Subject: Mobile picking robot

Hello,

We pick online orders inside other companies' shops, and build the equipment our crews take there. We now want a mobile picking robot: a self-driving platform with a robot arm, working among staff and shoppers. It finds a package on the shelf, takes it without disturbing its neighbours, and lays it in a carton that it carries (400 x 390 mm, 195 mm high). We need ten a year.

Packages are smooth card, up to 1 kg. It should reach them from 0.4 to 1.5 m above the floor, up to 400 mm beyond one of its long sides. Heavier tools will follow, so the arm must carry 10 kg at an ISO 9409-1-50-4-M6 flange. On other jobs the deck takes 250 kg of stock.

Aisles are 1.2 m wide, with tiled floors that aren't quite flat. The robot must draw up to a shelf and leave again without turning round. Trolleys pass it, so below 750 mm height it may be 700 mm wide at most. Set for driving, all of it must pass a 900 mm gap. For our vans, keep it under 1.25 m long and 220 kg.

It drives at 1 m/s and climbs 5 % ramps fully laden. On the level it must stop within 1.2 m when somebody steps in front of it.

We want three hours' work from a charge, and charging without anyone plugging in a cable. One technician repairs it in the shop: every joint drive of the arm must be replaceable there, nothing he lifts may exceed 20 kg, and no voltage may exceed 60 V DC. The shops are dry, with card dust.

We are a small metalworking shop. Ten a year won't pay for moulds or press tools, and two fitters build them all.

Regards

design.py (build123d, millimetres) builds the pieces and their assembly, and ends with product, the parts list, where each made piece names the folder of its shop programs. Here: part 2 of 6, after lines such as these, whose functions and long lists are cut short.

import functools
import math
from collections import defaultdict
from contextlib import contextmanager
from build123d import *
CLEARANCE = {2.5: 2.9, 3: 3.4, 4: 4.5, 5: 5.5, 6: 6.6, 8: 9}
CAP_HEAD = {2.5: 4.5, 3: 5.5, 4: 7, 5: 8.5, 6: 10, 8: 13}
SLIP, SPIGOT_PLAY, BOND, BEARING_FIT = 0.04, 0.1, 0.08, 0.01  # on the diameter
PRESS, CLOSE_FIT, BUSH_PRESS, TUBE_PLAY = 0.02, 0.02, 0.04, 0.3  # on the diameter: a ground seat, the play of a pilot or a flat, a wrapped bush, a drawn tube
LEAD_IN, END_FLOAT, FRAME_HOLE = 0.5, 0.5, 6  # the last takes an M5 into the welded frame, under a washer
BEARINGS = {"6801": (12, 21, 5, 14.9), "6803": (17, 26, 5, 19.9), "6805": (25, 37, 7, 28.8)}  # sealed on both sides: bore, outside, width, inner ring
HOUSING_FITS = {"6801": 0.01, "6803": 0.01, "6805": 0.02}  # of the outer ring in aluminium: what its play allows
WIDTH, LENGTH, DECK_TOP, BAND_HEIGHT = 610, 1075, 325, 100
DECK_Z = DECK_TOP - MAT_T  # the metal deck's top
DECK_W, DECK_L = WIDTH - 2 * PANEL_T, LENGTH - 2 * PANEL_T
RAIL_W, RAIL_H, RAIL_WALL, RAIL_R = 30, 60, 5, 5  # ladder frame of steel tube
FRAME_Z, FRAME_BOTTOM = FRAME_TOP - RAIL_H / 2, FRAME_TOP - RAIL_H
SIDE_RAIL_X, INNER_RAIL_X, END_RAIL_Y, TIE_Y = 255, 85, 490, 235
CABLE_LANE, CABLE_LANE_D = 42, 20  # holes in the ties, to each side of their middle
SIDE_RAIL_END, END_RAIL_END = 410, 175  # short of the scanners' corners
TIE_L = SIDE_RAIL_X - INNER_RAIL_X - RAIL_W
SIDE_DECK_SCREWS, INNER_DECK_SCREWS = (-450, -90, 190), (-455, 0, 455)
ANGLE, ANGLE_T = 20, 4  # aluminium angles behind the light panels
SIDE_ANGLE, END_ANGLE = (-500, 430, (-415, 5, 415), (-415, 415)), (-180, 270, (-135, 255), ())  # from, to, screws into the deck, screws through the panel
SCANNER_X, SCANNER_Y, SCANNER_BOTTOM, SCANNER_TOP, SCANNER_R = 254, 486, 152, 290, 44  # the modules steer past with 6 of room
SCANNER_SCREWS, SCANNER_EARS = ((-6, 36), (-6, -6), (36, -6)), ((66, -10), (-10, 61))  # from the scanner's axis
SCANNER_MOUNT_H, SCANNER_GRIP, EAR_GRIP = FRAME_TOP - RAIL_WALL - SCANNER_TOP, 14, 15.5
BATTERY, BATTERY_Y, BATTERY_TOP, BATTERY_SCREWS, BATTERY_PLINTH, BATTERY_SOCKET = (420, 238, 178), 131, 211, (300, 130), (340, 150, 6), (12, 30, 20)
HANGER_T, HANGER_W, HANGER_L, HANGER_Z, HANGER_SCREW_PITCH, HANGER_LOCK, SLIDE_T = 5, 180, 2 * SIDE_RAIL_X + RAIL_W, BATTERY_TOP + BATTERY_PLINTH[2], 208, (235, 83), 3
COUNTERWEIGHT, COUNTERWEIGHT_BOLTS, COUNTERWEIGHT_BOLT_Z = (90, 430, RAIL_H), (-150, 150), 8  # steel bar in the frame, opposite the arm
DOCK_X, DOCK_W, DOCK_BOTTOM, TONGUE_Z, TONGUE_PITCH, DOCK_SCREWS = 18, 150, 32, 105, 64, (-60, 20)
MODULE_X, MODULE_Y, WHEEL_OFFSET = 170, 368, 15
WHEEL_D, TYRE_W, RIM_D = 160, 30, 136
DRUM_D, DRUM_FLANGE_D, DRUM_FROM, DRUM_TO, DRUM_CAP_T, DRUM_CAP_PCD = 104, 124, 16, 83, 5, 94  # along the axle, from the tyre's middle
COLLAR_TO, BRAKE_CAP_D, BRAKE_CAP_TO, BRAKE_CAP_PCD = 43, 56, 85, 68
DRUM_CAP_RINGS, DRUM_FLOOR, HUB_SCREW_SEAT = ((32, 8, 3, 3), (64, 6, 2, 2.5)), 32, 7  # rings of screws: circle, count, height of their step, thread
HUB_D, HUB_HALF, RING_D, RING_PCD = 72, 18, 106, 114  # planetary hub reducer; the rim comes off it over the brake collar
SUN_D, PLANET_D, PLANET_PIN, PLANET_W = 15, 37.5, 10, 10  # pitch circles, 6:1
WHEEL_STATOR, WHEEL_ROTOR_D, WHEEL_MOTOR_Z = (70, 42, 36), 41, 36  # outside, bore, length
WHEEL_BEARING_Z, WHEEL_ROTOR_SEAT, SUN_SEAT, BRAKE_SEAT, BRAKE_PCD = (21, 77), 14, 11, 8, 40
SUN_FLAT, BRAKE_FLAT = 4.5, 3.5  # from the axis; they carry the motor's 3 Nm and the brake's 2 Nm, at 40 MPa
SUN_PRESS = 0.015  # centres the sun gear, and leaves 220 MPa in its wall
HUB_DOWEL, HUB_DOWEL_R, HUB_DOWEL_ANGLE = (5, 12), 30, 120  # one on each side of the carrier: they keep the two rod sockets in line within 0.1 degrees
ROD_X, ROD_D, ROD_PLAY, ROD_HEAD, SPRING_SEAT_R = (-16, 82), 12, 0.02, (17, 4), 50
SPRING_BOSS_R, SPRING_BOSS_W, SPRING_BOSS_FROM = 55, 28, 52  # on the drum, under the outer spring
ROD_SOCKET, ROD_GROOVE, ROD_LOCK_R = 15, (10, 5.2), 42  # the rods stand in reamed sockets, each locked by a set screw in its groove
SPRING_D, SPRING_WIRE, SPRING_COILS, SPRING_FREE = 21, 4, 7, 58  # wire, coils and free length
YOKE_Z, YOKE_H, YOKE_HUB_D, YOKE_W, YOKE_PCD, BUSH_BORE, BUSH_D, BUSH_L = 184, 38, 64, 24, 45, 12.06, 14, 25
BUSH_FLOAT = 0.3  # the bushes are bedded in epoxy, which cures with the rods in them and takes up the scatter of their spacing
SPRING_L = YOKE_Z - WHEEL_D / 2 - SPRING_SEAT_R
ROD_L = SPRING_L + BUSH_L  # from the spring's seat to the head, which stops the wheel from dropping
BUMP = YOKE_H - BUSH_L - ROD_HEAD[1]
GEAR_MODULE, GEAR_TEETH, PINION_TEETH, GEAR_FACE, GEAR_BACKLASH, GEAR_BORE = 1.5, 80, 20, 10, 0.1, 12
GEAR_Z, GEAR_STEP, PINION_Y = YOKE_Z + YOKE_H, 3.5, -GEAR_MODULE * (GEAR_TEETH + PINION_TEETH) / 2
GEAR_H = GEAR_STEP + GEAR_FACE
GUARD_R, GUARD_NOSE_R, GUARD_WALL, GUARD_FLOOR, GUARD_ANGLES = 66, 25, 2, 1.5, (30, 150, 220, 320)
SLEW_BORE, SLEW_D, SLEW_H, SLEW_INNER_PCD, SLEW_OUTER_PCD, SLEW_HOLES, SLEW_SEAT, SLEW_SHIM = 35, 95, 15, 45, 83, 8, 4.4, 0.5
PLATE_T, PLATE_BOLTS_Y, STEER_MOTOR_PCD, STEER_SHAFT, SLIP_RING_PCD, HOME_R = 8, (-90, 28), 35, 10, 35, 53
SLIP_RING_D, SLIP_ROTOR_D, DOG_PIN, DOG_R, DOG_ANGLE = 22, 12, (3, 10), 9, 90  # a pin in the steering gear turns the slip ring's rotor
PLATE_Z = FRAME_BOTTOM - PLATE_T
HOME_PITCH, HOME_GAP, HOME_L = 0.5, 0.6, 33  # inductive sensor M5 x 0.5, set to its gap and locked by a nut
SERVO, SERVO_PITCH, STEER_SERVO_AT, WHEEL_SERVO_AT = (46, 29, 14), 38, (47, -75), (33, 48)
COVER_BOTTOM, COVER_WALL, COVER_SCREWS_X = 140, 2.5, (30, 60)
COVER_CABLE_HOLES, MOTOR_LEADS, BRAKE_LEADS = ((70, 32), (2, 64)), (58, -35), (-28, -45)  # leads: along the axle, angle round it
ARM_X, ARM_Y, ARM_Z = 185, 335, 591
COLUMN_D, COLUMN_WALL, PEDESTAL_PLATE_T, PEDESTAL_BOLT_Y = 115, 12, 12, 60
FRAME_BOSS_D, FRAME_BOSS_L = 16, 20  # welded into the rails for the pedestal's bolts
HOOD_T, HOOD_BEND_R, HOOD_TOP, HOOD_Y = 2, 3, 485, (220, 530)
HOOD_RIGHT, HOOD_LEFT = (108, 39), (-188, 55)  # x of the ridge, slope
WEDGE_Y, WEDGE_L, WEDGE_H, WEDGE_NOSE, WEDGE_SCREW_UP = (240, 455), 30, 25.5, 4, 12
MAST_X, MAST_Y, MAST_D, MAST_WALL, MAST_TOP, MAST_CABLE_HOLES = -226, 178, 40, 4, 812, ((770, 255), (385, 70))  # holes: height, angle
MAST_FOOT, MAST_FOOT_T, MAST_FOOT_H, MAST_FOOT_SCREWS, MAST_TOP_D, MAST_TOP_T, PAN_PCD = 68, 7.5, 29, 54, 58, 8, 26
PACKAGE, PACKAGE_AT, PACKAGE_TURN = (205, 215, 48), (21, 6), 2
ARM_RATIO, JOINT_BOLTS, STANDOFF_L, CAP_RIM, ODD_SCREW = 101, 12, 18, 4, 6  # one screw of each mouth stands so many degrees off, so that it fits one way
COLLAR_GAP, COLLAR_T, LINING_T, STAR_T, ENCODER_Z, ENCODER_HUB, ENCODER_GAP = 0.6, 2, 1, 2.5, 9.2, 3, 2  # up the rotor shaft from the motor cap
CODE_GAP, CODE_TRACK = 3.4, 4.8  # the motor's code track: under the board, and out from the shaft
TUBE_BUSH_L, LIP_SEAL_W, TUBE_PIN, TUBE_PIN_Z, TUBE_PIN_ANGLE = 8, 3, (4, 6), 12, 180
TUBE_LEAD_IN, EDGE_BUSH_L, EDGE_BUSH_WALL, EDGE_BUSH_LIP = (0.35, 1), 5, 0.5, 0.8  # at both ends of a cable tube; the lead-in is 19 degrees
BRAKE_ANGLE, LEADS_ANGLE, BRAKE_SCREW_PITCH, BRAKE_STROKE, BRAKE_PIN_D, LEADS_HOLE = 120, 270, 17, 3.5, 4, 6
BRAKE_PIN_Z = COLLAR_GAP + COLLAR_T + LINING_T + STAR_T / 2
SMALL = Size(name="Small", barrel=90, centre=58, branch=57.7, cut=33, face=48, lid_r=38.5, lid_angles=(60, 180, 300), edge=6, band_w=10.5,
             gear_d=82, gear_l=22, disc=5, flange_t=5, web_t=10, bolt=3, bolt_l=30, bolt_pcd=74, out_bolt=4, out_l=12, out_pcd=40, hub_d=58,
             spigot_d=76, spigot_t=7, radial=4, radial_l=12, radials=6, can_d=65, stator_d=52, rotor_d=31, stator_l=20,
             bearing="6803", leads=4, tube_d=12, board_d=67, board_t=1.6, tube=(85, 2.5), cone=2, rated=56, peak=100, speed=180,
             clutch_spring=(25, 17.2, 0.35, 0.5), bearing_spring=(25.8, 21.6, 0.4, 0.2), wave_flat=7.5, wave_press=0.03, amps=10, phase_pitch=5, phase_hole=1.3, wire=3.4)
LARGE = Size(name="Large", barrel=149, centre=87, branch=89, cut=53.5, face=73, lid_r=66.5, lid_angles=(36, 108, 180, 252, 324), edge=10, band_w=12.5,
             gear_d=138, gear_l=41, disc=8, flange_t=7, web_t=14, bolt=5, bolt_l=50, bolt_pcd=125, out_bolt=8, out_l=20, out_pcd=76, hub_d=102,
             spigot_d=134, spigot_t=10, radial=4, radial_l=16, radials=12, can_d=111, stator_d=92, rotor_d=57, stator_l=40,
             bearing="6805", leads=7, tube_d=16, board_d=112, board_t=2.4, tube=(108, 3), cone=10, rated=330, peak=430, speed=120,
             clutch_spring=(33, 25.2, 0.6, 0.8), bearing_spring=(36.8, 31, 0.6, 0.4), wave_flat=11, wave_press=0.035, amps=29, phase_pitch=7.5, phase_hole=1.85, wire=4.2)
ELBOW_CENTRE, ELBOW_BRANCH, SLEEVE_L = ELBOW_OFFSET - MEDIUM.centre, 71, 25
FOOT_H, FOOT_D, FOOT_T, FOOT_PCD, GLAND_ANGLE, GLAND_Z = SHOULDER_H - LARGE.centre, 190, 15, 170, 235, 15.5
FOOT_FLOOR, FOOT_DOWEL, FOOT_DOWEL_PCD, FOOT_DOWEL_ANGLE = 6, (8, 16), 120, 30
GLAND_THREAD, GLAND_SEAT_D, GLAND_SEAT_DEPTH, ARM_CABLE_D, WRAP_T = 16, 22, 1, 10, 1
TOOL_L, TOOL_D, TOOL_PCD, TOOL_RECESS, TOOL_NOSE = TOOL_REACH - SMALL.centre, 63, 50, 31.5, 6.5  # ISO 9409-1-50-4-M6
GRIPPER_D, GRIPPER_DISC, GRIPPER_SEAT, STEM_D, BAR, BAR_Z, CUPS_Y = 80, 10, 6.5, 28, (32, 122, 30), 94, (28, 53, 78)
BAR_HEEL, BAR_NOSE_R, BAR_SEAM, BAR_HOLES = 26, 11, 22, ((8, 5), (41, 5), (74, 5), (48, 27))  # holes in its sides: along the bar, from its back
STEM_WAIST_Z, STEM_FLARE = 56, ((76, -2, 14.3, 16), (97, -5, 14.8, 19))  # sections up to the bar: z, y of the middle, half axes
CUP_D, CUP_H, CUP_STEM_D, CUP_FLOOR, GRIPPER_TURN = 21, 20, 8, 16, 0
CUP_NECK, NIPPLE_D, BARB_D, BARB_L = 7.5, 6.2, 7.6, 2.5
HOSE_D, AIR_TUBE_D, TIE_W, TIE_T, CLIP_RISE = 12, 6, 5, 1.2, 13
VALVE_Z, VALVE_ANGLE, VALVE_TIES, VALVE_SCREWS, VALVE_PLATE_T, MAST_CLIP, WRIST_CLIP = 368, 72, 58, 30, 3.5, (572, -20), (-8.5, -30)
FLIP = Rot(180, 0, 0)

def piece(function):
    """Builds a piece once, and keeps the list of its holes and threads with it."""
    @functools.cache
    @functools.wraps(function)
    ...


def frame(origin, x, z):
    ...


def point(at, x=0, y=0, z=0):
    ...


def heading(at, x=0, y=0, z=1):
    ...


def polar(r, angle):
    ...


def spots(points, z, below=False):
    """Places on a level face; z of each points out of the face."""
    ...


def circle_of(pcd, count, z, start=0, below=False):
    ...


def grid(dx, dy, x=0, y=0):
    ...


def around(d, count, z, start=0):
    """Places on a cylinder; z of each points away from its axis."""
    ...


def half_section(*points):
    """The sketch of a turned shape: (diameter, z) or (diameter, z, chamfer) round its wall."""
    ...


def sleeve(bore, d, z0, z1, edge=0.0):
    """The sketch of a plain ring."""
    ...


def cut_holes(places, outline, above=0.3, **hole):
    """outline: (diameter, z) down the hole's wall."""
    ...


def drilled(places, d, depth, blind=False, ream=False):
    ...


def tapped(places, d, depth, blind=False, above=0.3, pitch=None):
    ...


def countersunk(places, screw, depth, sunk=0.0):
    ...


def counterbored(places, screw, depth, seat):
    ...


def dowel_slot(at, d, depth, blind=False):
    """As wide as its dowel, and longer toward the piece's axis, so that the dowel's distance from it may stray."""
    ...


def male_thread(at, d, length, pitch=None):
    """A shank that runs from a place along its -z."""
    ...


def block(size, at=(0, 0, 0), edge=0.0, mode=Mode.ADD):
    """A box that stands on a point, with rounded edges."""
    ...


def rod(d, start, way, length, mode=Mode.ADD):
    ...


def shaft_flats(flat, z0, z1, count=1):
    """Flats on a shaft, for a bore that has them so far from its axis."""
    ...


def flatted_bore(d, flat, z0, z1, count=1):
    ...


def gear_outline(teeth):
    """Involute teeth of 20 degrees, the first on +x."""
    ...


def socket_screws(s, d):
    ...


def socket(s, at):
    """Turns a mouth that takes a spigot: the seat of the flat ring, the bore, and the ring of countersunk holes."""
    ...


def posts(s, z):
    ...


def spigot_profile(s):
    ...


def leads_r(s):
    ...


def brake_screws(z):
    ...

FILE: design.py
@piece
def make_brake_star(s):
    with BuildPart() as star:
        with BuildSketch():
            Circle(s.clutch_d / 2)
            with PolarLocations(0, 2, BRAKE_ANGLE - 45, 180):
                RectangleRounded(2 * s.star_r - 0.6, 5, 1)
        extrude(amount=STAR_T)
        drilled([Pos(0, 0, STAR_T)], s.shaft_d, STAR_T, ream=True)
    return star.part


@piece
def make_brake_solenoid():
    with BuildPart() as solenoid:
        block((12, 11, 10), edge=0.5)
        block((6, BRAKE_SCREW_PITCH + 6, 1.5), (-3.5, 0, 0))
        rod(BRAKE_PIN_D + 0.06, (0, 0, BRAKE_PIN_Z), (-1, 0, 0), 7, Mode.SUBTRACT)
        rod(BRAKE_PIN_D + 2.1, (4, 0, BRAKE_PIN_Z), (-1, 0, 0), 3 + BRAKE_STROKE, Mode.SUBTRACT)
        drilled(brake_screws(1.5), CLEARANCE[2.5], 1.5)
    return solenoid.part


@piece
def make_brake_pin():
    """Drawn back by the coil; without power its spring pushes it between the arms of the star."""
    with BuildPart() as pin:
        rod(BRAKE_PIN_D + 2, (4, 0, BRAKE_PIN_Z), (-1, 0, 0), 3)
        rod(BRAKE_PIN_D, (4, 0, BRAKE_PIN_Z), (-1, 0, 0), 12.4)
    return pin.part


@piece
def make_motor_encoder_ring(s):
    """It is read by light and isn't magnetic, so the output's ring magnet turns inside it undisturbed."""
    bore, d, top = s.shaft_d, s.shaft_d + 12, STANDOFF_L - CODE_GAP - ENCODER_Z
    with BuildPart() as ring:
        revolve(half_section((bore, 0), (d, 0), (d, top), (d - 7, top), (d - 7, ENCODER_HUB), (bore, ENCODER_HUB)), Axis.Z)
    return ring.part


@piece
def make_output_encoder_ring(s):
    with BuildPart() as ring:
        revolve(sleeve(s.tube_d - SLIP - PRESS, s.shaft_d + 3.5, -ENCODER_HUB, 0), Axis.Z)
    return ring.part


def cable_tube_outside(s):
    """(diameter, z); each end starts narrower than the seal's lip."""
    d, (depth, length) = s.tube_d - SLIP, TUBE_LEAD_IN
    return [(d - 2 * depth, 0), (d, length), (d, s.tube_l - length), (d - 2 * depth, s.tube_l)]


@piece
def make_cable_tube(s):
    """Ground all along: bonded in the output flange, and guided at its far end by a bush in the rotor shaft."""
    with BuildPart() as tube:
        revolve(half_section((s.tube_d - 2, 0), *cable_tube_outside(s), (s.tube_d - 2, s.tube_l)), Axis.Z)
    return tube.part


@piece
def make_edge_bush(s):
    """Keeps the wires off the end of a cable tube; its lip is narrower than the tube, so the encoder ring pulls off over it."""
    d, lip, bore = s.tube_d - 2 - BOND, s.tube_d - 0.8, s.tube_d - 2 - 2 * EDGE_BUSH_WALL
    with BuildPart() as bush:
        revolve(half_section((bore, -EDGE_BUSH_L), (d, -EDGE_BUSH_L, 0.2), (d, 0), (lip, 0), (lip, EDGE_BUSH_LIP), (bore, EDGE_BUSH_LIP)), Axis.Z)
        fillet(bush.edges().filter_by(GeomType.CIRCLE).group_by(Axis.Z)[-1].sort_by(SortBy.RADIUS)[0], EDGE_BUSH_LIP)
    return bush.part


@piece
def make_drive_board(s):
    with BuildPart() as board:
        with BuildSketch():
            Circle(s.board_d / 2)
            Circle(s.tube_d / 2, mode=Mode.SUBTRACT)
        extrude(amount=s.board_t)
        drilled(posts(s, s.board_t), 3.2, s.board_t)
        drilled(spots([(k * s.phase_pitch, -leads_r(s)) for k in (-1, 0, 1)], s.board_t), s.phase_hole, s.board_t)
    return board.part


# ================================================================ arm: foot, tubes, tool flange
def tube_pin(d, z):
    """A flush dowel through tube and sleeve sets the twist of each end before its glue cures, and backs the bond."""
    return around(d, 1, z, TUBE_PIN_ANGLE)[0]


@piece
def make_tube_end(s):
    d, wall = s.tube
    inside, top = d - 2 * wall - TUBE_PLAY, s.cone + SLEEVE_L
    bore, hollow = s.spigot_d - 2 * s.spigot_t, inside - 5
    step = [(hollow, 0), (bore, 0)] if hollow < bore else [(hollow, s.cone), (bore, s.cone)]
    with BuildPart() as end:
        revolve(half_section(*spigot_profile(s), (s.band_d, 0), (s.band_d, 1), (d, s.cone), (inside, s.cone), (inside, top, LEAD_IN), (hollow, top), *step), Axis.Z)
        drilled([tube_pin(inside, s.cone + TUBE_PIN_Z)], TUBE_PIN[0], (inside - hollow) / 2 + 0.5, ream=True)
        tapped(socket_screws(s, s.spigot_d), s.radial, s.spigot_t + 0.5)
    return end.part


@piece
def make_arm_tube(s, length):
    d, wall = s.tube
    with BuildPart() as tube:
        revolve(sleeve(d - 2 * wall, d, 0, length), Axis.Z)
        drilled([tube_pin(d, z) for z in (TUBE_PIN_Z, length - TUBE_PIN_Z)], TUBE_PIN[0], wall + 0.5, ream=True)
    return tube.part


def foot_dowels(z):
    return circle_of(FOOT_DOWEL_PCD, 2, z, FOOT_DOWEL_ANGLE)


def gland_seat():
    return around(LARGE.barrel - 2 * GLAND_SEAT_DEPTH, 1, GLAND_Z, GLAND_ANGLE)[0]


def foot_outline():
    with BuildSketch() as outline:
        Circle(LARGE.barrel / 2)
        with PolarLocations(FOOT_PCD / 2, 4):
            SlotCenterPoint((-FOOT_T / 2, 0), (0, 0), FOOT_D - FOOT_PCD)
        fillet([v for v in outline.vertices() if abs(Vector(v).length - LARGE.barrel / 2) < 1e-3], 6.5)
    return outline.sketch


def foot_blank():
    s = LARGE
    return half_section((0, 0), (FOOT_D + 2, 0), (FOOT_D + 2, FOOT_T), (s.barrel, FOOT_T), (s.barrel, FOOT_H - s.band_w), (s.band_d, FOOT_H - s.band_w), (s.band_d, FOOT_H),
                        (s.spigot_d, FOOT_H, LEAD_IN), (s.spigot_d, FOOT_FLOOR), (0, FOOT_FLOOR))


@piece
def make_arm_foot():
    """One dowel locates it and the other clocks it. The gland seals on a spot face that is wider than its hexagon's corners."""
    s, outline, (locating, clocking) = LARGE, foot_outline(), foot_dowels(0)
    with BuildPart() as foot:
        revolve(foot_blank(), Axis.Z)
        extrude(outline, amount=FOOT_H, mode=Mode.INTERSECT)
        socket(s, Pos(0, 0, FOOT_H))
        drilled(circle_of(FOOT_PCD, 4, 0, 0, True), 8.5, FOOT_T)
        drilled([locating * FLIP], FOOT_DOWEL[0], FOOT_FLOOR, ream=True)
        dowel_slot(clocking * FLIP, FOOT_DOWEL[0], FOOT_FLOOR)
        rod(GLAND_SEAT_D, gland_seat().position, heading(gland_seat()), 2 * GLAND_SEAT_DEPTH, Mode.SUBTRACT)
        tapped([gland_seat()], GLAND_THREAD, 8, pitch=1.5)
    return foot.part


@piece
def make_cable_gland():
    with BuildPart() as gland:
        male_thread(Location(), GLAND_THREAD, 8, 1.5)
        with BuildSketch():
            RegularPolygon(GLAND_THREAD / 2 + 0.9, 6, major_radius=False, rotation=30)
        extrude(amount=14)
        revolve(half_section((0, 14), (GLAND_THREAD + 1, 14), (GLAND_THREAD + 1, 21, 2), (0, 21)), Axis.Z)
        rod(ARM_CABLE_D + 0.2, (0, 0, -8), (0, 0, 1), 30, Mode.SUBTRACT)
    return gland.part


def tool_socket_place():
    return around(SMALL.barrel - 2, 1, -17.5, 0)[0]


@piece
def make_tool_flange():
    s, nose = SMALL, -TOOL_L + TOOL_NOSE
    with BuildPart() as flange:
        revolve(half_section((s.spigot_d, 0), (s.barrel - 2, 0), (s.barrel - 2, nose, 2), (TOOL_D, nose), (TOOL_D, -TOOL_L, LEAD_IN), (TOOL_RECESS, -TOOL_L, LEAD_IN),
                             (TOOL_RECESS, -TOOL_L + 6), (0, -TOOL_L + 6), (0, -23), (s.spigot_d, -23)), Axis.Z)
        socket(s, Location())
        tapped(circle_of(TOOL_PCD, 4, -TOOL_L, 45, True), 6, TOOL_L - 23)
        drilled(circle_of(TOOL_PCD, 1, -TOOL_L, 180, True), 6, TOOL_L - 23, ream=True)
        tapped([tool_socket_place()], 8, 6.5, pitch=1)
    return flange.part


@piece
def make_tool_socket():
    with BuildPart() as plug:
        male_thread(Location(), 8, 8, 1)
        revolve(half_section((0, 0), (10, 0), (10, 2), (8, 2), (8, 7), (5.5, 7), (5.5, 3), (0, 3)), Axis.Z)
    return plug.part


# ================================================================ gripper and hose fittings
def cup_places(z):
    """z of the gripper runs away from the flange."""
    return spots([(0, y) for y in CUPS_Y], z, True)


@piece
def make_gripper_body():
    bar_y, tip, pin_y = BAR[1] / 2 - BAR_HEEL, BAR_Z + BAR[2], CUPS_Y[-1] + 10
    with BuildPart() as bar:
        with BuildSketch(Plane.XY.offset(BAR_Z)):
            with Locations((0, bar_y)):
                RectangleRounded(BAR[0], BAR[1], 10)
        extrude(amount=BAR[2])
        fillet(bar.edges().group_by(Axis.Z)[0], 4)
        with BuildSketch(Plane.YZ) as side:
            with Locations((bar_y - BAR_NOSE_R + 0.2, BAR_Z + BAR[2] / 2)):
                RectangleRounded(BAR[1] + 2 * BAR_NOSE_R, BAR[2] + 0.4, BAR_NOSE_R)
        extrude(side.sketch, amount=BAR[0], both=True, mode=Mode.INTERSECT)
    with BuildPart() as body:
        revolve(half_section((0, -5), (TOOL_RECESS - 0.4, -5, 1), (TOOL_RECESS - 0.4, 0), (GRIPPER_D, 0, 1.5), (GRIPPER_D, GRIPPER_DISC), (0, GRIPPER_DISC)), Axis.Z)
        with BuildSketch() as outline:
            with BuildLine():
                Spline((GRIPPER_D / 2, GRIPPER_DISC), (28, 24), (18, 38), (STEM_D / 2, STEM_WAIST_Z), tangents=((-0.4, 1), (0, 1)))
                Polyline((STEM_D / 2, STEM_WAIST_Z), (0, STEM_WAIST_Z), (0, GRIPPER_DISC), (GRIPPER_D / 2, GRIPPER_DISC))
            make_face()
        revolve(Plane.XZ * outline.sketch.face(), Axis.Z)
        loft([Face(Wire(Edge.make_ellipse(a, b, Plane((0, y, z))))) for z, y, a, b in ((STEM_WAIST_Z, 0, STEM_D / 2, STEM_D / 2), *STEM_FLARE)])
        add(bar.part)
        for x in (-BAR[0] / 2, BAR[0] / 2):
            block((0.8, BAR[1], 0.8), (x, bar_y, BAR_Z + BAR_SEAM), mode=Mode.SUBTRACT)
            drilled([frame((x, y, BAR_Z + z), (0, 1, 0), (x, 0, 0)) for y, z in BAR_HOLES], 2.5, 2, blind=True)
            drilled([frame((x, pin_y, BAR_Z + 14), (0, 1, 0), (x, 0, 0))], 8, 1.5)
        with BuildSketch(Plane.XY.offset(BAR_Z + CUP_FLOOR)) as recess:
            with Locations((0, (CUPS_Y[0] + CUPS_Y[-1]) / 2)):
                SlotCenterToCenter(CUPS_Y[-1] - CUPS_Y[0], CUP_D + 2, rotation=90)
        extrude(recess.sketch, amount=tip, mode=Mode.SUBTRACT)
        block((13, 20, 30), (0, CUPS_Y[-1] + 16, BAR_Z + 9), 3, Mode.SUBTRACT)
        rod(4, (-BAR[0], pin_y, BAR_Z + 14), (1, 0, 0), 2 * BAR[0], Mode.SUBTRACT)
        drilled(cup_places(BAR_Z), CUP_STEM_D + 0.2, CUP_FLOOR)
        cut_holes(circle_of(TOOL_PCD, 4, 50, 45), [(13, GRIPPER_SEAT - 50), (CLEARANCE[6], GRIPPER_SEAT - 50), (CLEARANCE[6], -50), (0, -50)])
        drilled(circle_of(TOOL_PCD, 1, 0, -90, True), 6.2, 8)
    return body.part


def cup_stem_blank():
    tip = -CUP_FLOOR - CUP_NECK - BARB_L
    return half_section((3, tip), (NIPPLE_D - 0.6, tip), (BARB_D, tip + BARB_L - 0.5), (BARB_D, -CUP_FLOOR), (CUP_STEM_D, -CUP_FLOOR), (CUP_STEM_D, 0), (13, 0), (13, 12, LEAD_IN), (3, 12))


@piece
def make_cup_stem():
    with BuildPart() as stem:
        revolve(cup_stem_blank(), Axis.Z)
        revolve(sleeve(NIPPLE_D, CUP_STEM_D + 1, -CUP_FLOOR - CUP_NECK, -CUP_FLOOR), Axis.Z, mode=Mode.SUBTRACT)  # the cup's neck sits behind the barb
        tapped([Pos(0, 0, 12)], 5, 6, blind=True)
    return stem.part


@piece
def make_suction_cup():
    with BuildPart() as cup:
        revolve(half_section((6, 0), (12, 0), (12, -6), (CUP_D - 1, -10), (13, -14), (CUP_D, -CUP_H + 0.6), (CUP_D, -CUP_H), (CUP_D - 2, -CUP_H),
                             (10.5, -14), (CUP_D - 4, -10), (10, -CUP_NECK), (6, -CUP_NECK)), Axis.Z)
    return cup.part


@piece
def make_push_in_fitting():
    with BuildPart() as fitting:
        male_thread(Location(), 5, 4)
        with BuildSketch():
            RegularPolygon(5.5, 6, major_radius=False)
        extrude(amount=6)
        revolve(half_section((0, 6), (11, 6), (11, 15), (9, 15), (9, 17), (12, 17), (12, 18.5), (0, 18.5)), Axis.Z)
        rod(AIR_TUBE_D + 0.1, (0, 0, 6), (0, 0, 1), 13, Mode.SUBTRACT)
        rod(2.5, (0, 0, -4), (0, 0, 1), 11, Mode.SUBTRACT)
    return fitting.part


def tie_loop(d, grow):
    """The outline of a cable tie round a tube and through the tunnel of a clip on +x."""
    r, nose = d / 2 + grow, d / 2 + 2 + grow
    foot = polar(r, math.degrees(math.acos(r / math.hypot(nose, 9))) + math.degrees(math.atan2(9, nose)))
    edges = [Edge.make_three_point_arc(foot, (-r, 0), (foot[0], -foot[1])), *Wire.make_polygon([(foot[0], -foot[1]), (nose, -9), (nose, 9), foot], close=False).edges()]
    return Face(Wire(edges))


@piece
def make_cable_tie(d):
    with BuildPart() as tie:
        extrude(tie_loop(d, TIE_T), amount=TIE_W / 2, both=True)
        extrude(tie_loop(d, 0), amount=TIE_W, both=True, mode=Mode.SUBTRACT)
        block((7, 5, 7), (0, d / 2 + 3, -3.5), 0.8)
    return tie.part


def tie_tunnel(d, z):
    block((TIE_T + 0.6, 40, TIE_W + 1), (d / 2 + 2 + (TIE_T + 0.6) / 2, 0, z - TIE_W / 2 - 0.5), mode=Mode.SUBTRACT)


@piece
def make_hose_clip(d):
    with BuildPart() as clip:
        block((CLIP_RISE + 4, 17, 16), (d / 2 + CLIP_RISE / 2 - 2, 0, -8))
        rod(HOSE_D + 6, (d / 2 + CLIP_RISE, 0, -8), (0, 0, 1), 16)
        rod(HOSE_D + 1, (d / 2 + CLIP_RISE, 0, -8), (0, 0, 1), 16, Mode.SUBTRACT)
        rod(d, (0, 0, -8), (0, 0, 1), 16, Mode.SUBTRACT)
        tie_tunnel(d, 0)
    return clip.part


def valve_screws(x):
    return [Pos(x, 0, z) * Rot(0, 90, 0) for z in (-VALVE_SCREWS / 2, VALVE_SCREWS / 2)]


@piece
def make_valve_saddle():
    d = SMALL.tube[0]
    with BuildPart() as saddle:
        block((14, 17, VALVE_TIES + 16), (d / 2 + 3, 0, -VALVE_TIES / 2 - 8))
        block((20, 40, VALVE_TIES - 12), (d / 2, 0, -VALVE_TIES / 2 + 6))
        rod(d, (0, 0, -50), (0, 0, 1), 100, Mode.SUBTRACT)
        for z in (-VALVE_TIES / 2, VALVE_TIES / 2):
            tie_tunnel(d, z)
        drilled(valve_screws(d / 2 + 10), 2.3, 8.5)
    return saddle.part


@piece
def make_valve_block():
    """x stands off the saddle, z runs along the forearm."""
    with BuildPart() as valves:
        block((VALVE_PLATE_T, 40, 44), (VALVE_PLATE_T / 2, 0, -22))
        for z in (-36, 8):
            block((24, 14, 36), (14, 13, z - 6), 1.5)
        block((18, 14, 76), (11, -13, -34), 1.5)
        for y, z, way, d, length in ((13, -42, -1, 17, 20), (-13, 42, 1, 11, 24)):
            rod(d, (12, y, z), (0, 0, way), length)
        for z in (-20, 16):
            rod(11, (16, 20, z), (0, 1, 0), 14)
        drilled(valve_screws(VALVE_PLATE_T), 3.2, VALVE_PLATE_T)
    return valves.part


@piece
def make_package():
    with BuildPart() as package:
        block(PACKAGE, edge=1.5)
    return package.part


# ================================================================ wheel module: z along the axle from the tyre's middle, x up
def hub_screws(z):
    """They pass from the brake's side through the carrier's three posts into the drum."""
    return circle_of(SUN_D + PLANET_D, 3, z, 60, True)


def hub_dowel(side):
    """On a face of the carrier; z points out of it. Side 1 is the drum's."""
    return spots([polar(HUB_DOWEL_R, HUB_DOWEL_ANGLE)], side * HUB_HALF, side < 0)[0]


def hub_dowel_slot(side):
    """The carrier's rim centres drum and collar; its dowels only clock them."""
    dowel_slot(hub_dowel(side) * FLIP, HUB_DOWEL[0], HUB_DOWEL[1] / 2 + 1, blind=True)


def spring_seat(x):
    return frame((SPRING_SEAT_R, 0, x - WHEEL_OFFSET), (0, 1, 0), (1, 0, 0))


def rod_socket(at, blind):
    depth = SPRING_BOSS_R - SPRING_SEAT_R
    cut_holes([at * Pos(0, 0, depth)], [(SPRING_D + 1, -depth), (0, -depth)], d=SPRING_D + 1, depth=depth, blind=False, spot_face=True)
    drilled([at], ROD_D, ROD_SOCKET + 1.5, blind, ream=True)


def rod_lock(z):
    return spots([(ROD_LOCK_R, 0)], z, z < 0)


def rim_screws(z):
    return circle_of(RING_PCD, 6, z, 0, True)


def planet_places(start=0):
    return circle_of(SUN_D + PLANET_D, 3, 0, start)


def hub_track(side, gap):
    """The race of the wheel bearing in one cheek of the carrier, from the gears outward."""
    return [(HUB_D + gap + rise, side * z) for rise, z in ((0, PLANET_W / 2 + 0.3), (0, 7.5), (4, 9.5), (0, 11.5))]


@piece
def make_hub_carrier():
    with BuildPart() as carrier:
        for at, d in zip(planet_places() + planet_places(60), 3 * [PLANET_PIN - SLIP] + 3 * [13]):
            rod(d, point(at, z=-PLANET_W), (0, 0, 1), 2 * PLANET_W)
        for side in (-1, 1):
            revolve(half_section(*hub_track(side, -SLIP), (HUB_D - SLIP, side * HUB_HALF, LEAD_IN), (SUN_D + 1, side * HUB_HALF), (SUN_D + 1, side * (PLANET_W / 2 + 0.3))), Axis.Z)
            drilled([hub_dowel(side)], HUB_DOWEL[0], HUB_DOWEL[1] / 2, blind=True, ream=True)
        revolve(sleeve(SUN_SEAT + 1, SUN_D + 2, -HUB_HALF, -10 - END_FLOAT), Axis.Z)  # this lip and the shaft's shoulder shut the sun gear in
        drilled(hub_screws(-HUB_HALF), CLEARANCE[6], 2 * HUB_HALF)
    return carrier.part


@piece
def make_hub_ring():
    pitch, gears = SUN_D + 2 * PLANET_D, PLANET_W / 2 + 0.3
    with BuildPart() as ring:
        revolve(half_section((HUB_D + 0.4, -14), (RING_D - SLIP, -14, LEAD_IN), (RING_D - SLIP, 6), (122, 6), (122, 14), (HUB_D + 0.4, 14),
                             *hub_track(1, 0.4)[::-1], (pitch, gears), (pitch, -gears), *hub_track(-1, 0.4)), Axis.Z)
        tapped(rim_screws(6), 4, 8)
    return ring.part


@piece
def make_planet_gear():
    with BuildPart() as planet:
        revolve(sleeve(PLANET_PIN, PLANET_D - 0.2, -PLANET_W / 2, PLANET_W / 2, LEAD_IN), Axis.Z)
    return planet.part


@piece
def make_sun_gear():
    with BuildPart() as sun:
        revolve(sleeve(0, SUN_D, -10, 10), Axis.Z)
        flatted_bore(SUN_SEAT, SUN_FLAT, -10, 10)
    return sun.part


@piece
def make_wheel_rim():
    w, web = TYRE_W / 2, RIM_D - 12
    with BuildPart() as rim:
        revolve(half_section((web, -w, LEAD_IN), (RIM_D, -w, 1), (RIM_D, w, 1), (web, w, LEAD_IN), (web, 6), (RING_D, 6, LEAD_IN), (RING_D, -3), (web, -3)), Axis.Z)
        drilled(rim_screws(-3), CLEARANCE[4], 9)
    return rim.part


@piece
def make_tyre():
    with BuildPart() as tyre:
        revolve(sleeve(RIM_D + BOND, WHEEL_D, -TYRE_W / 2, TYRE_W / 2), Axis.Z)
        fillet(tyre.edges().filter_by(GeomType.CIRCLE).group_by(SortBy.RADIUS)[-1], 6)
    return tyre.part


def drum_flange_holes():
    """On the cone between the drum and its flange."""
    lean = math.degrees(math.atan2(6, (DRUM_FLANGE_D - DRUM_D) / 2))
    return [Rot(0, 0, 30 + 60 * k) * Pos((DRUM_FLANGE_D + DRUM_D) / 4 + 0.5, 0, DRUM_FROM + 10.7) * Rot(0, lean, 0) for k in range(6)]


def drum_cone(d):
    """(diameter, z) on the cone between the drum and its flange."""
    return d, DRUM_FROM + 8 + 6 * (DRUM_FLANGE_D - d) / (DRUM_FLANGE_D - DRUM_D)


def drum_section(d):
    seat, bore = BEARINGS["6801"][1] - HOUSING_FITS["6801"], WHEEL_STATOR[0]
    floor = WHEEL_BEARING_Z[0] + BEARINGS["6801"][2]
    return half_section((HUB_D, DRUM_FROM, LEAD_IN), (DRUM_FLANGE_D, DRUM_FROM, LEAD_IN), (*drum_cone(DRUM_FLANGE_D), 1), drum_cone(d), (d, DRUM_TO),
                        (bore, DRUM_TO, LEAD_IN), (bore, WHEEL_MOTOR_Z), (bore - 5, WHEEL_MOTOR_Z), (bore - 5, DRUM_FLOOR), (38, DRUM_FLOOR), (38, floor), (seat, floor, LEAD_IN),
                        (seat, WHEEL_BEARING_Z[0]), (seat - 4, WHEEL_BEARING_Z[0]), (seat - 4, HUB_HALF), (HUB_D, HUB_HALF))


def drum_outline():
    """The drum's end with the spring's boss."""
    with BuildSketch() as outline:
        Circle(DRUM_D / 2)
        with Locations((SPRING_BOSS_R, 0)):
            Trapezoid(SPRING_BOSS_W + 2 * 12 * math.tan(math.radians(30)), 12, 60, rotation=-90, align=(Align.CENTER, Align.MAX))
        fillet([v for v in outline.vertices() if abs(Vector(v).length - DRUM_D / 2) < 1e-3 and v.X > 0], 6.5)
    return outline.sketch


@piece
def make_motor_drum():
    bore, boss = WHEEL_STATOR[0], drum_outline() - Circle(DRUM_D / 2 - 2)
    with BuildPart() as drum:
        revolve(drum_section(DRUM_D), Axis.Z)
        extrude(Pos(0, 0, SPRING_BOSS_FROM) * boss, amount=DRUM_TO - SPRING_BOSS_FROM)
        hub_dowel_slot(1)
        tapped([at * FLIP for at in hub_screws(DRUM_FLOOR)], 6, DRUM_FLOOR - HUB_HALF)
        tapped(circle_of(DRUM_CAP_PCD, 6, DRUM_TO, 30), 3, 9, blind=True)
        rod_socket(spring_seat(ROD_X[1]), False)
        tapped(rod_lock(DRUM_TO), 5, DRUM_TO + WHEEL_OFFSET - ROD_X[1] - ROD_D / 2 + 1)
        drilled(around(DRUM_D, 1, *MOTOR_LEADS), LEADS_HOLE, (DRUM_D - bore) / 2 + 0.5)  # motor leads
        drilled(drum_flange_holes(), 3, 3, blind=True)
    return drum.part


@piece
def make_drum_cap():
    seat, top, z = BEARINGS["6801"][1], DRUM_TO + DRUM_CAP_T, WHEEL_BEARING_Z[1]
    floor = z + BEARINGS["6801"][2] + END_FLOAT
    with BuildPart() as cap:
        revolve(half_section((seat, z, LEAD_IN), (WHEEL_STATOR[0] - SLIP, z, LEAD_IN), (WHEEL_STATOR[0] - SLIP, DRUM_TO), (DRUM_D, DRUM_TO), (DRUM_D, top, 1), (76, top), (76, top + 2, LEAD_IN),
                             (52, top + 2), (52, top + 3, LEAD_IN), (0, top + 3), (0, floor + 1), (seat - 4, floor + 1), (seat - 4, floor), (seat, floor)), Axis.Z)
        countersunk(circle_of(DRUM_CAP_PCD, 6, top, 30), 3, DRUM_CAP_T)
        drilled(rod_lock(top), CLEARANCE[5], DRUM_CAP_T)
        for pcd, count, rise, d in DRUM_CAP_RINGS:
            head = math.ceil(CAP_HEAD[d] + 0.5)
            cut_holes(circle_of(pcd, count, top + rise, 30), [(head, -d), (0, -d)], d=head, depth=d, blind=False, spot_face=True)
            tapped(circle_of(pcd, count, top + rise - d, 30), d, top + rise - d - z)
    return cap.part


@piece
def make_wheel_stator():
    d, bore, length = WHEEL_STATOR
    with BuildPart() as stator:
        revolve(half_section((bore, 0), (d - BOND, 0), (d - BOND, length - 18), (d - 10, length - 18), (d - 10, length - 12, 2), (bore + 2, length - 12, 2), (bore + 2, length - 18), (bore, length - 18)), Axis.Z)
    return stator.part


@piece
def make_wheel_rotor():
    with BuildPart() as rotor:
        revolve(sleeve(WHEEL_ROTOR_SEAT + BOND, WHEEL_ROTOR_D, 0, WHEEL_STATOR[2] - 16), Axis.Z)
    return rotor.part

def wheel_shaft_seats():
    """(diameter, from, to) of the ground seats: the brake hub's, the sun gear's, then the bearings'."""
    (near, far), (bore, _, width, _) = WHEEL_BEARING_Z, BEARINGS["6801"]
    return [(BRAKE_SEAT - CLOSE_FIT, -COLLAR_TO - 22, -COLLAR_TO - 2), (SUN_SEAT + SUN_PRESS, -10, 10), (bore + BEARING_FIT, 10, near + width), (bore + BEARING_FIT, far, far + width)]


def wheel_shaft_flats():
    """(distance from the axis, from, to); the sun gear's runs along the neck that passes through it."""
    (_, end, neck), (_, _, shoulder), *_ = wheel_shaft_seats()
    return [(SUN_FLAT, neck, shoulder), (BRAKE_FLAT, end, neck)]


@piece
def make_wheel_shaft():
    seat, width = BEARINGS["6801"][0] + BEARING_FIT, BEARINGS["6801"][2]
    near, far = WHEEL_BEARING_Z
    with BuildPart() as shaft:
        revolve(half_section((0, -COLLAR_TO - 22), (BRAKE_SEAT - CLOSE_FIT, -COLLAR_TO - 22, LEAD_IN), (BRAKE_SEAT - CLOSE_FIT, -COLLAR_TO - 2), (10, -COLLAR_TO - 2, 0.3), (10, -10), (SUN_SEAT + SUN_PRESS, -10, 0.2),
                             (SUN_SEAT + SUN_PRESS, 10), (seat, 10, 0.2), (seat, near + width), (WHEEL_ROTOR_SEAT, near + width, 0.3), (WHEEL_ROTOR_SEAT, far, 0.3), (seat, far),
                             (seat, far + width, 0.3), (0, far + width)), Axis.Z)
        for flat in wheel_shaft_flats():
            shaft_flats(*flat)
    return shaft.part


def brake_bolts(z):
    return circle_of(BRAKE_PCD, 2, z, 90, True)


def brake_cap_screws(z):
    return circle_of(BRAKE_CAP_PCD, 4, z, 22.5, True)


@piece
def make_brake_collar():
    with BuildPart() as collar:
        revolve(half_section((22, -COLLAR_TO), (DRUM_D, -COLLAR_TO, 2), (DRUM_D, -DRUM_FROM, LEAD_IN), (HUB_D, -DRUM_FROM, LEAD_IN), (HUB_D, -HUB_HALF), (22, -HUB_HALF)), Axis.Z)
        counterbored(hub_screws(-COLLAR_TO), 6, COLLAR_TO - HUB_HALF, HUB_SCREW_SEAT)
        tapped(brake_bolts(-COLLAR_TO) + brake_cap_screws(-COLLAR_TO), 3, 8, blind=True)
        hub_dowel_slot(-1)
        rod_socket(spring_seat(ROD_X[0]), True)
        tapped(rod_lock(-COLLAR_TO), 5, 7)
    return collar.part


@piece
def make_wheel_brake():
    with BuildPart() as brake:
        revolve(half_section((20.4, 0), (48, 0), (48, -19), (32, -19), (32, -32, 1), (0, -32), (0, -23), (20.4, -23)), Axis.Z)
        drilled(brake_bolts(-19), CLEARANCE[3], 19)
    return brake.part


@piece
def make_brake_hub():
    with BuildPart() as hub:
        revolve(sleeve(0, 20, -22, -2), Axis.Z)
        flatted_bore(BRAKE_SEAT, BRAKE_FLAT, -22, -2)
    return hub.part


@piece
def make_brake_cap():
    d, end = BRAKE_CAP_D, COLLAR_TO - BRAKE_CAP_TO
    with BuildPart() as cap:
        revolve(half_section((d - 5, 0), (BRAKE_CAP_PCD + 10, 0), (BRAKE_CAP_PCD + 10, -3, LEAD_IN), (d, -3), (d, end, 2), (0, end), (0, end + 2.5), (d - 5, end + 2.5)), Axis.Z)
        drilled(brake_cap_screws(-3), CLEARANCE[3], 3)
        drilled(around(d, 1, *BRAKE_LEADS), LEADS_HOLE, 3)  # brake and encoder leads
    return cap.part


def guide_rod_groove():
    """(diameter, from, to); z = 0 is the spring's seat."""
    d, width = ROD_GROOVE
    return d, ROD_LOCK_R - SPRING_SEAT_R - width / 2, ROD_LOCK_R - SPRING_SEAT_R + width / 2


def guide_rod_blank():
    d, (head, h) = ROD_D - ROD_PLAY, ROD_HEAD
    return half_section((0, -ROD_SOCKET), (d, -ROD_SOCKET, LEAD_IN), (d, ROD_L), (head, ROD_L), (head, ROD_L + h, LEAD_IN), (0, ROD_L + h))


@piece
def make_guide_rod():
    """At peak drive the more loaded rod bends at 180 MPa, and presses its socket at 50."""
    d, low, high = guide_rod_groove()
    with BuildPart() as bar:
        revolve(guide_rod_blank(), Axis.Z)
        revolve(sleeve(d, ROD_D + 1, low, high), Axis.Z, mode=Mode.SUBTRACT)
    return bar.part


@piece
def make_suspension_spring():
    with BuildPart() as spring:
        revolve(sleeve(SPRING_D - 2 * SPRING_WIRE, SPRING_D, 0, SPRING_L), Axis.Z)
    return spring.part


# ================================================================ wheel module: steering
def yoke_screws(z):
    return circle_of(YOKE_PCD, 4, z, 45)


def slew_screws(pcd, z):
    return circle_of(pcd, SLEW_HOLES, z, 180 / SLEW_HOLES)


def slip_ring_screws(z):
    return circle_of(SLIP_RING_PCD, 4, z, 45)


def dog_place(z):
    return Rot(0, 0, DOG_ANGLE) * Pos(DOG_R, 0, z)


def yoke_outline():
    with BuildSketch() as outline:
        Circle(YOKE_HUB_D / 2)
        with Locations((ROD_X[1] / 2, 0)):
            SlotCenterToCenter(ROD_X[1], YOKE_W)
        fillet([v for v in outline.vertices() if abs(Vector(v).length - YOKE_HUB_D / 2) < 1e-3 and v.X > 0], 10)
    return outline.sketch


@piece
def make_yoke():
    outline, rods, bore = yoke_outline(), [(x, 0) for x in ROD_X], BUSH_D + BUSH_FLOAT
    with BuildPart() as yoke:
        extrude(outline, amount=YOKE_H)
        drilled(spots([(0, 0)], YOKE_H), 11, YOKE_H)
        cut_holes(spots(rods, YOKE_H), [(ROD_HEAD[0] + 1, BUSH_L - YOKE_H), (bore, BUSH_L - YOKE_H), (bore, -YOKE_H), (0, -YOKE_H)],
                  d=bore, depth=YOKE_H, blind=False, seat=(ROD_HEAD[0] + 1, YOKE_H - BUSH_L))
        tapped(yoke_screws(YOKE_H), 5, 15, blind=True)
        tapped(spots([(x, 0) for x in COVER_SCREWS_X], 0, True), 4, 10, blind=True)
    return yoke.part


def gear_blank():
    """A rim centres the bearing's outer ring; the face is let down under its inner ring."""
    tip, relief = GEAR_MODULE * (GEAR_TEETH + 2), GEAR_H - 0.5
    return half_section((GEAR_BORE, 0), (YOKE_HUB_D, 0), (YOKE_HUB_D, GEAR_STEP, 0.5), (tip, GEAR_STEP), (tip, GEAR_H), (SLEW_D + 3, GEAR_H), (SLEW_D + 3, GEAR_H + 1.5),
                        (SLEW_D + SLIP, GEAR_H + 1.5, LEAD_IN), (SLEW_D + SLIP, GEAR_H), (68, GEAR_H), (68, relief), (GEAR_BORE, relief, LEAD_IN))


def teeth_cut(teeth, z):
    """The gaps between the teeth of a wheel."""
    rim = Face(Wire.make_circle(GEAR_MODULE * teeth / 2 + 5), [gear_outline(teeth).outer_wire()])
    extrude(Pos(0, 0, z) * rim, amount=GEAR_FACE, dir=(0, 0, 1), mode=Mode.SUBTRACT)


@piece
def make_steering_gear():
    with BuildPart() as gear:
        revolve(gear_blank(), Axis.Z)
        teeth_cut(GEAR_TEETH, GEAR_STEP)
        counterbored(yoke_screws(GEAR_H - 0.5), 5, GEAR_H - 0.5, 5.5)
        tapped(slew_screws(SLEW_OUTER_PCD, GEAR_H), 4, GEAR_FACE)
        drilled(spots([(HOME_R, 0)], GEAR_H), 5, GEAR_FACE)  # the zero mark
        drilled([dog_place(GEAR_H - 0.5)], DOG_PIN[0] + 0.1, DOG_PIN[1] / 2, blind=True)
    return gear.part


def pinion_blank():
    tip = GEAR_MODULE * (PINION_TEETH + 2)
    return half_section((STEER_SHAFT, 0), (tip, 0), (tip, GEAR_FACE), (24, GEAR_FACE, 0.8), (24, GEAR_FACE + 12, LEAD_IN), (STEER_SHAFT, GEAR_FACE + 12, LEAD_IN))


def pinion_screw():
    return around(24, 1, GEAR_FACE + 6)[0]


@piece
def make_steering_pinion():
    with BuildPart() as pinion:
        revolve(pinion_blank(), Axis.Z)
        teeth_cut(PINION_TEETH, 0)
        tapped([pinion_screw()], 5, 8)
    return pinion.part


@piece
def make_slew_inner_ring():
    with BuildPart() as ring:
        revolve(half_section((SLEW_BORE, 0, 0.6), (60, 0), (60, 4.5), (66, 7.5), (60, 10.5), (60, SLEW_H), (SLEW_BORE, SLEW_H, 0.6)), Axis.Z)
        tapped(slew_screws(SLEW_INNER_PCD, SLEW_H), 4, SLEW_H)
    return ring.part


@piece
def make_slew_outer_ring():
    with BuildPart() as ring:
        revolve(half_section((60.4, 0), (SLEW_D, 0, 0.6), (SLEW_D, SLEW_H, 0.6), (60.4, SLEW_H), (60.4, 10.7), (66.8, 7.5), (60.4, 4.3)), Axis.Z)
        counterbored(slew_screws(SLEW_OUTER_PCD, SLEW_H), 4, SLEW_H, SLEW_SEAT)
    return ring.part


@piece
def make_slew_shim():
    """Keeps the plate clear of the outer ring."""
    with BuildPart() as shim:
        revolve(sleeve(SLEW_BORE, 59, 0, SLEW_SHIM), Axis.Z)
        drilled(slew_screws(SLEW_INNER_PCD, SLEW_SHIM), CLEARANCE[4], SLEW_SHIM)
    return shim.part


def guard_screws(z):
    return spots([polar(GUARD_R + 3, angle) for angle in GUARD_ANGLES], z)


def guard_outline(inset):
    with BuildSketch() as outline:
        Circle(GUARD_R - inset)
        with Locations((0, PINION_Y)):
            Circle(GUARD_NOSE_R - inset)
    return outline.sketch


@piece
def make_gear_guard():
    """Keeps fingers and dirt from the teeth; z = 0 is the plate's underside."""
    outside, inside, bottom = guard_outline(0), guard_outline(GUARD_WALL), GEAR_Z + 1 - PLATE_Z
    with BuildPart() as guard:
        extrude(outside, amount=bottom)
        for at in guard_screws(0):
            rod(9, at.position, (0, 0, -1), 14)
        extrude(inside, amount=bottom + GUARD_FLOOR, mode=Mode.SUBTRACT)
        rod(YOKE_HUB_D + 4, (0, 0, bottom), (0, 0, 1), GUARD_FLOOR, Mode.SUBTRACT)
        drilled(guard_screws(0), 2.3, 14)
    return guard.part


def plate_bolts():
    return [(x, y) for x in (INNER_RAIL_X - MODULE_X, SIDE_RAIL_X - MODULE_X) for y in PLATE_BOLTS_Y]


def steer_motor_screws(z, below=True):
    return [Pos(0, PINION_Y) * at for at in circle_of(STEER_MOTOR_PCD, 4, z, 45, below)]


def servo_screws(z):
    return spots([(-SERVO_PITCH / 2, 0), (SERVO_PITCH / 2, 0)], z)


def steer_servo_place():
    return Pos(*STEER_SERVO_AT, PLATE_T) * Rot(0, 0, 90)


@piece
def make_module_plate():
    w = SIDE_RAIL_X - MODULE_X + RAIL_W / 2
    with BuildPart() as plate:
        with BuildSketch() as outline:
            Polygon((-w, -105), (w, -105), (w, 40), (w - 40, 56), (40 - w, 56), (-w, 40), align=None)
            fillet(outline.vertices(), 6)
        extrude(amount=PLATE_T)
        drilled(spots(plate_bolts(), PLATE_T), FRAME_HOLE, PLATE_T)
        drilled(guard_screws(PLATE_T), CLEARANCE[3], PLATE_T)
        drilled(steer_motor_screws(PLATE_T, False), CLEARANCE[4], PLATE_T)
        countersunk(slew_screws(SLEW_INNER_PCD, PLATE_T), 4, PLATE_T)
        drilled(spots([(0, 0)], PLATE_T), SLIP_RING_D + 1, PLATE_T)
        drilled(spots([(0, PINION_Y)], PLATE_T), 22, PLATE_T, ream=True)
        tapped(slip_ring_screws(PLATE_T) + [steer_servo_place() * at for at in servo_screws(0)], 3, PLATE_T)
        tapped(spots([(HOME_R, 0)], PLATE_T), 5, PLATE_T, pitch=HOME_PITCH)
    return plate.part


@piece
def make_steering_motor():
    with BuildPart() as motor:
        revolve(half_section((STEER_SHAFT + 0.1, -3), (22 - SLIP, -3), (22 - SLIP, 0), (45, 0), (45, 32), (43, 32), (43, 50), (36, 50), (36, 57, 1), (0, 57), (0, 12), (STEER_SHAFT + 0.1, 12)), Axis.Z)
        tapped(circle_of(STEER_MOTOR_PCD, 4, 0, 45, True), 4, 10, blind=True)
    return motor.part


@piece
def make_steering_motor_shaft():
    length = FRAME_BOTTOM - GEAR_Z - GEAR_STEP
    with BuildPart() as shaft:
        revolve(half_section((0, -length), (STEER_SHAFT - 0.02, -length, LEAD_IN), (STEER_SHAFT - 0.02, 11.9), (0, 11.9)), Axis.Z)
        block((2, 10, 24), (STEER_SHAFT / 2, 0, -length), mode=Mode.SUBTRACT)  # the flat
    return shaft.part


@piece
def make_slip_ring_case():
    d, bore = SLIP_RING_D, SLIP_ROTOR_D + 0.1
    with BuildPart() as case:
        revolve(half_section((bore, -18), (d, -18), (d, 0), (44, 0), (44, 3), (d, 3), (d, 22, 1), (0, 22), (0, 0), (bore, 0)), Axis.Z)
        drilled(slip_ring_screws(3), CLEARANCE[3], 3)
    return case.part


@piece
def make_slip_ring_rotor():
    """It runs in the case's own bearings: its stub hangs clear in the gear's bore, and a slot in its driver straddles the pin.
    With the flange's four screws out, the whole ring lifts off and bares the plate's screws."""
    stub, driver = GEAR_BORE - 2, SLIP_RING_D - 0.4
    with BuildPart() as rotor:
        revolve(half_section((0, -32), (stub, -32, LEAD_IN), (stub, -22), (driver, -22), (driver, -20), (SLIP_ROTOR_D, -20), (SLIP_ROTOR_D, -0.2, LEAD_IN), (0, -0.2)), Axis.Z)
        with BuildSketch(dog_place(-22)) as slot:
            SlotCenterPoint((2, 0), (-0.8, 0), DOG_PIN[0] + 0.3)
        extrude(slot.sketch, amount=2, mode=Mode.SUBTRACT)
    return rotor.part


HOME_TOP = GEAR_Z + GEAR_H + HOME_GAP + HOME_L - FRAME_BOTTOM  # above the plate


@piece
def make_home_sensor():
    with BuildPart() as sensor:
        male_thread(Pos(0, 0, HOME_TOP), 5, HOME_L, HOME_PITCH)
    return sensor.part


@piece
def make_servo_drive():
    with BuildPart() as drive:
        block((SERVO[0], SERVO[1], 3))
        block((SERVO[0] - 16, SERVO[1], SERVO[2]), edge=1)
        drilled(servo_screws(3), CLEARANCE[3], 3)
    return drive.part


def cover_outline(inset):
    nose, notch = ROD_X[1] + 1, ROD_X[1] - 13
    with BuildSketch() as outline:
        side = [(-5 - inset, 79 - inset), (40 - inset / 4, 79 - inset), (nose - inset, 50 - inset / 2), (nose - inset, 13 + inset), (notch - inset, 13 + inset)]
        Polygon(*[(x, -y) for x, y in side], *side[::-1], align=None)
        fillet([v for v in outline.vertices() if v.X > 0 and abs(v.Y) > 40], 18 - inset)
    return outline.sketch


@piece
def make_module_cover():
    """z = 0 is the yoke's underside."""
    outside, inside = cover_outline(0), cover_outline(COVER_WALL)
    bottom, servo = COVER_BOTTOM - YOKE_Z, [Pos(*WHEEL_SERVO_AT) * at for at in servo_screws(0)]
    with BuildPart() as cover:
        extrude(Pos(0, 0, bottom) * outside, amount=YOKE_H - bottom - 1)
        extrude(inside, amount=YOKE_H, mode=Mode.SUBTRACT)
        extrude(Pos(0, 0, -COVER_WALL) * inside, amount=bottom, mode=Mode.SUBTRACT)
        block((40, 26 + 2 * COVER_WALL + 1, YOKE_H), (80, 0, 0), mode=Mode.SUBTRACT)
        rod(2 * SPRING_BOSS_R + 8, (45, 0, WHEEL_D / 2 + BUMP - YOKE_Z), (1, 0, 0), 60, Mode.SUBTRACT)
        for at in servo:
            rod(8, at.position, (0, 0, -1), 9)
        drilled(servo, 2.3, 9)
        drilled(spots([(x, 0) for x in COVER_SCREWS_X], 0), CLEARANCE[4], COVER_WALL)
        drilled(spots([(2, 0)], 0), 18, COVER_WALL)
        drilled(spots(COVER_CABLE_HOLES, 0), 9, COVER_WALL)
    return cover.part


# ================================================================ frame
def rail_section():
    with BuildSketch(Plane.XZ) as section:
        RectangleRounded(RAIL_W, RAIL_H, RAIL_R + 0.5)
        RectangleRounded(RAIL_W - 2 * RAIL_WALL, RAIL_H - 2 * RAIL_WALL, 0.5, mode=Mode.SUBTRACT)
    return section.sketch


def rail(y0, y1, top=(), bottom=(), bosses=(), across=()):
    """A length of tube along y, with M5 threads in its upper and lower wall. A seat without its boss vents the tube."""
    section = rail_section()
    with BuildPart() as tube:
        extrude(Pos(0, y0) * section, amount=y1 - y0, dir=(0, 1, 0))
        for holes, z in ((top, RAIL_H / 2), (bottom, -RAIL_H / 2)):
            for y in holes:
                tapped(spots([(0, y)], z, z < 0), 5, RAIL_WALL)
        for y in bosses:
            drilled(spots([(0, y)], RAIL_H / 2), FRAME_BOSS_D, RAIL_WALL)
        if across:
            drilled(across, CLEARANCE[8], RAIL_W)
    return tube.part


MODULE_BOLTS = [side * (MODULE_Y + y) for side in (-1, 1) for y in PLATE_BOLTS_Y]
PEDESTAL_BOLTS = [ARM_Y + side * PEDESTAL_BOLT_Y for side in (-1, 1)]
HANGER_BOLTS = [i * BATTERY_Y + j * HANGER_SCREW_PITCH / 2 for i in (-1, 1) for j in (-1, 1)]


def counterweight_bolts(x):
    return [frame((x, y, COUNTERWEIGHT_BOLT_Z), (0, 1, 0), (1, 0, 0)) for y in COUNTERWEIGHT_BOLTS]


@piece
def make_counterweight():
    """The origin is the middle of the face that lies on the side rail."""
    w, length, h = COUNTERWEIGHT
    with BuildPart() as bar:
        block(COUNTERWEIGHT, (-w / 2, 0, -h / 2))
        tapped(counterweight_bolts(0), 8, 18, blind=True)
    return bar.part


def frame_boss_blank():
    """The chamfer takes the weld."""
    return half_section((0, -FRAME_BOSS_L), (FRAME_BOSS_D, -FRAME_BOSS_L, LEAD_IN), (FRAME_BOSS_D, 0, 2.5), (0, 0))


@piece
def make_frame_boss():
    with BuildPart() as boss:
        revolve(frame_boss_blank(), Axis.Z)
        tapped([Location()], 8, FRAME_BOSS_L)
    return boss.part


@piece
def make_side_rail():
    return rail(-END_RAIL_Y - RAIL_W / 2, SIDE_RAIL_END, SIDE_DECK_SCREWS, MODULE_BOLTS + HANGER_BOLTS, PEDESTAL_BOLTS, counterweight_bolts(RAIL_W / 2))


@piece
def make_inner_rail():
    return rail(RAIL_W / 2 - END_RAIL_Y, END_RAIL_Y - RAIL_W / 2, INNER_DECK_SCREWS, MODULE_BOLTS, PEDESTAL_BOLTS)


@piece
def make_end_rail():
    """Lies across the platform; its -x wall faces inward."""
    tube = rail(-END_RAIL_END, SIDE_RAIL_X - RAIL_W / 2)
    with BuildPart() as drilled_tube:
        add(tube)
        tapped([frame((-RAIL_W / 2, DOCK_X + x, 0), (0, 1, 0), (-1, 0, 0)) for x in DOCK_SCREWS], 5, RAIL_WALL)
    return drilled_tube.part


def cable_lanes():
    return [frame((RAIL_W / 2, side * CABLE_LANE, 0), (0, 1, 0), (1, 0, 0)) for side in (-1, 1)]


@piece
def make_frame_tie():
    tube = rail(-TIE_L / 2, TIE_L / 2)
    with BuildPart() as tie:
        add(tube)
        drilled(cable_lanes(), CABLE_LANE_D, RAIL_W)
    return tie.part


@piece
def make_corner_gusset():
    """The origin is the scanner's axis."""
    x0, x1 = SCANNER_X - SIDE_RAIL_X - RAIL_W / 2, SCANNER_X - END_RAIL_END
    y0, y1 = SCANNER_Y - END_RAIL_Y - RAIL_W / 2, SCANNER_Y - SIDE_RAIL_END
    with BuildPart() as gusset:
        with BuildSketch():
            Polygon((x0, y0), (x1, y0), (x1, y0 + RAIL_W), (x0 + RAIL_W, y1), (x0, y1), align=None)
        extrude(amount=RAIL_WALL)
        tapped(spots(SCANNER_EARS, 0, True), 4, RAIL_WALL)
    return gusset.part


@piece
def make_scanner_mount():
    """Its two ears stand clear of the scanner, so that their screws are reached from below."""
    (right, _), (_, back) = SCANNER_EARS
    with BuildPart() as mount:
        with BuildSketch() as outline:
            Polygon((-18, -18), (right + 8, -18), (right + 8, -2), (-3, back + 7), (-18, back + 7), align=None)
            fillet(outline.vertices(), 5)
            with Locations((17, 17)):
                Circle(14, mode=Mode.SUBTRACT)
        extrude(amount=SCANNER_MOUNT_H)
        counterbored(spots(SCANNER_SCREWS, SCANNER_MOUNT_H), 4, SCANNER_MOUNT_H, SCANNER_MOUNT_H - SCANNER_GRIP)
        counterbored(spots(SCANNER_EARS, 0, True), 4, SCANNER_MOUNT_H, SCANNER_MOUNT_H - EAR_GRIP)
    return mount.part


def both_ends(points):
    return [*points, *((-x, -y) for x, y in points)]


ANGLE_X, ANGLE_Y = DECK_W / 2 - ANGLE / 2 - 2, DECK_L / 2 - ANGLE / 2 - 2
DECK_SCREWS = both_ends([(SIDE_RAIL_X, y) for y in SIDE_DECK_SCREWS]) + [(side * INNER_RAIL_X, y) for side in (-1, 1) for y in INNER_DECK_SCREWS]
ANGLE_SCREWS = both_ends([(ANGLE_X, y) for y in SIDE_ANGLE[2]] + [(x, -ANGLE_Y) for x in END_ANGLE[2]])
PEDESTAL_SCREWS = [(x, y) for x in (INNER_RAIL_X, SIDE_RAIL_X) for y in PEDESTAL_BOLTS]
MAST_SCREWS = grid(MAST_FOOT_SCREWS, MAST_FOOT_SCREWS, MAST_X, MAST_Y)
DECK_CABLE_HOLES, DECK_CABLE_HOLE_D = ((ARM_X - 20, ARM_Y + 15), (-CABLE_LANE, 406), (CABLE_LANE, 406), (-140, 406), (150, 432)), 32


def case_screws(size, at=(0, 0)):
    return grid(size[0] - 20, size[1] + 12, *at)


def hood_foot(side):
    """x at which a slope of the hood ends; side 1 is the pedestal's."""
    ridge, slope = HOOD_RIGHT if side > 0 else HOOD_LEFT
    return ridge + side * (HOOD_TOP - DECK_TOP - 2) / math.tan(math.radians(slope))


def wedge_place(side, y):
    """The origin is under the wedge's nose; x points outward."""
    ridge, slope = HOOD_RIGHT if side > 0 else HOOD_LEFT
    x = ridge + side * ((HOOD_TOP - DECK_Z - WEDGE_NOSE) / math.tan(math.radians(slope)) - HOOD_T / math.sin(math.radians(slope)))
    return Pos(x, y, DECK_Z) * Rot(0, 0, 0 if side > 0 else 180)
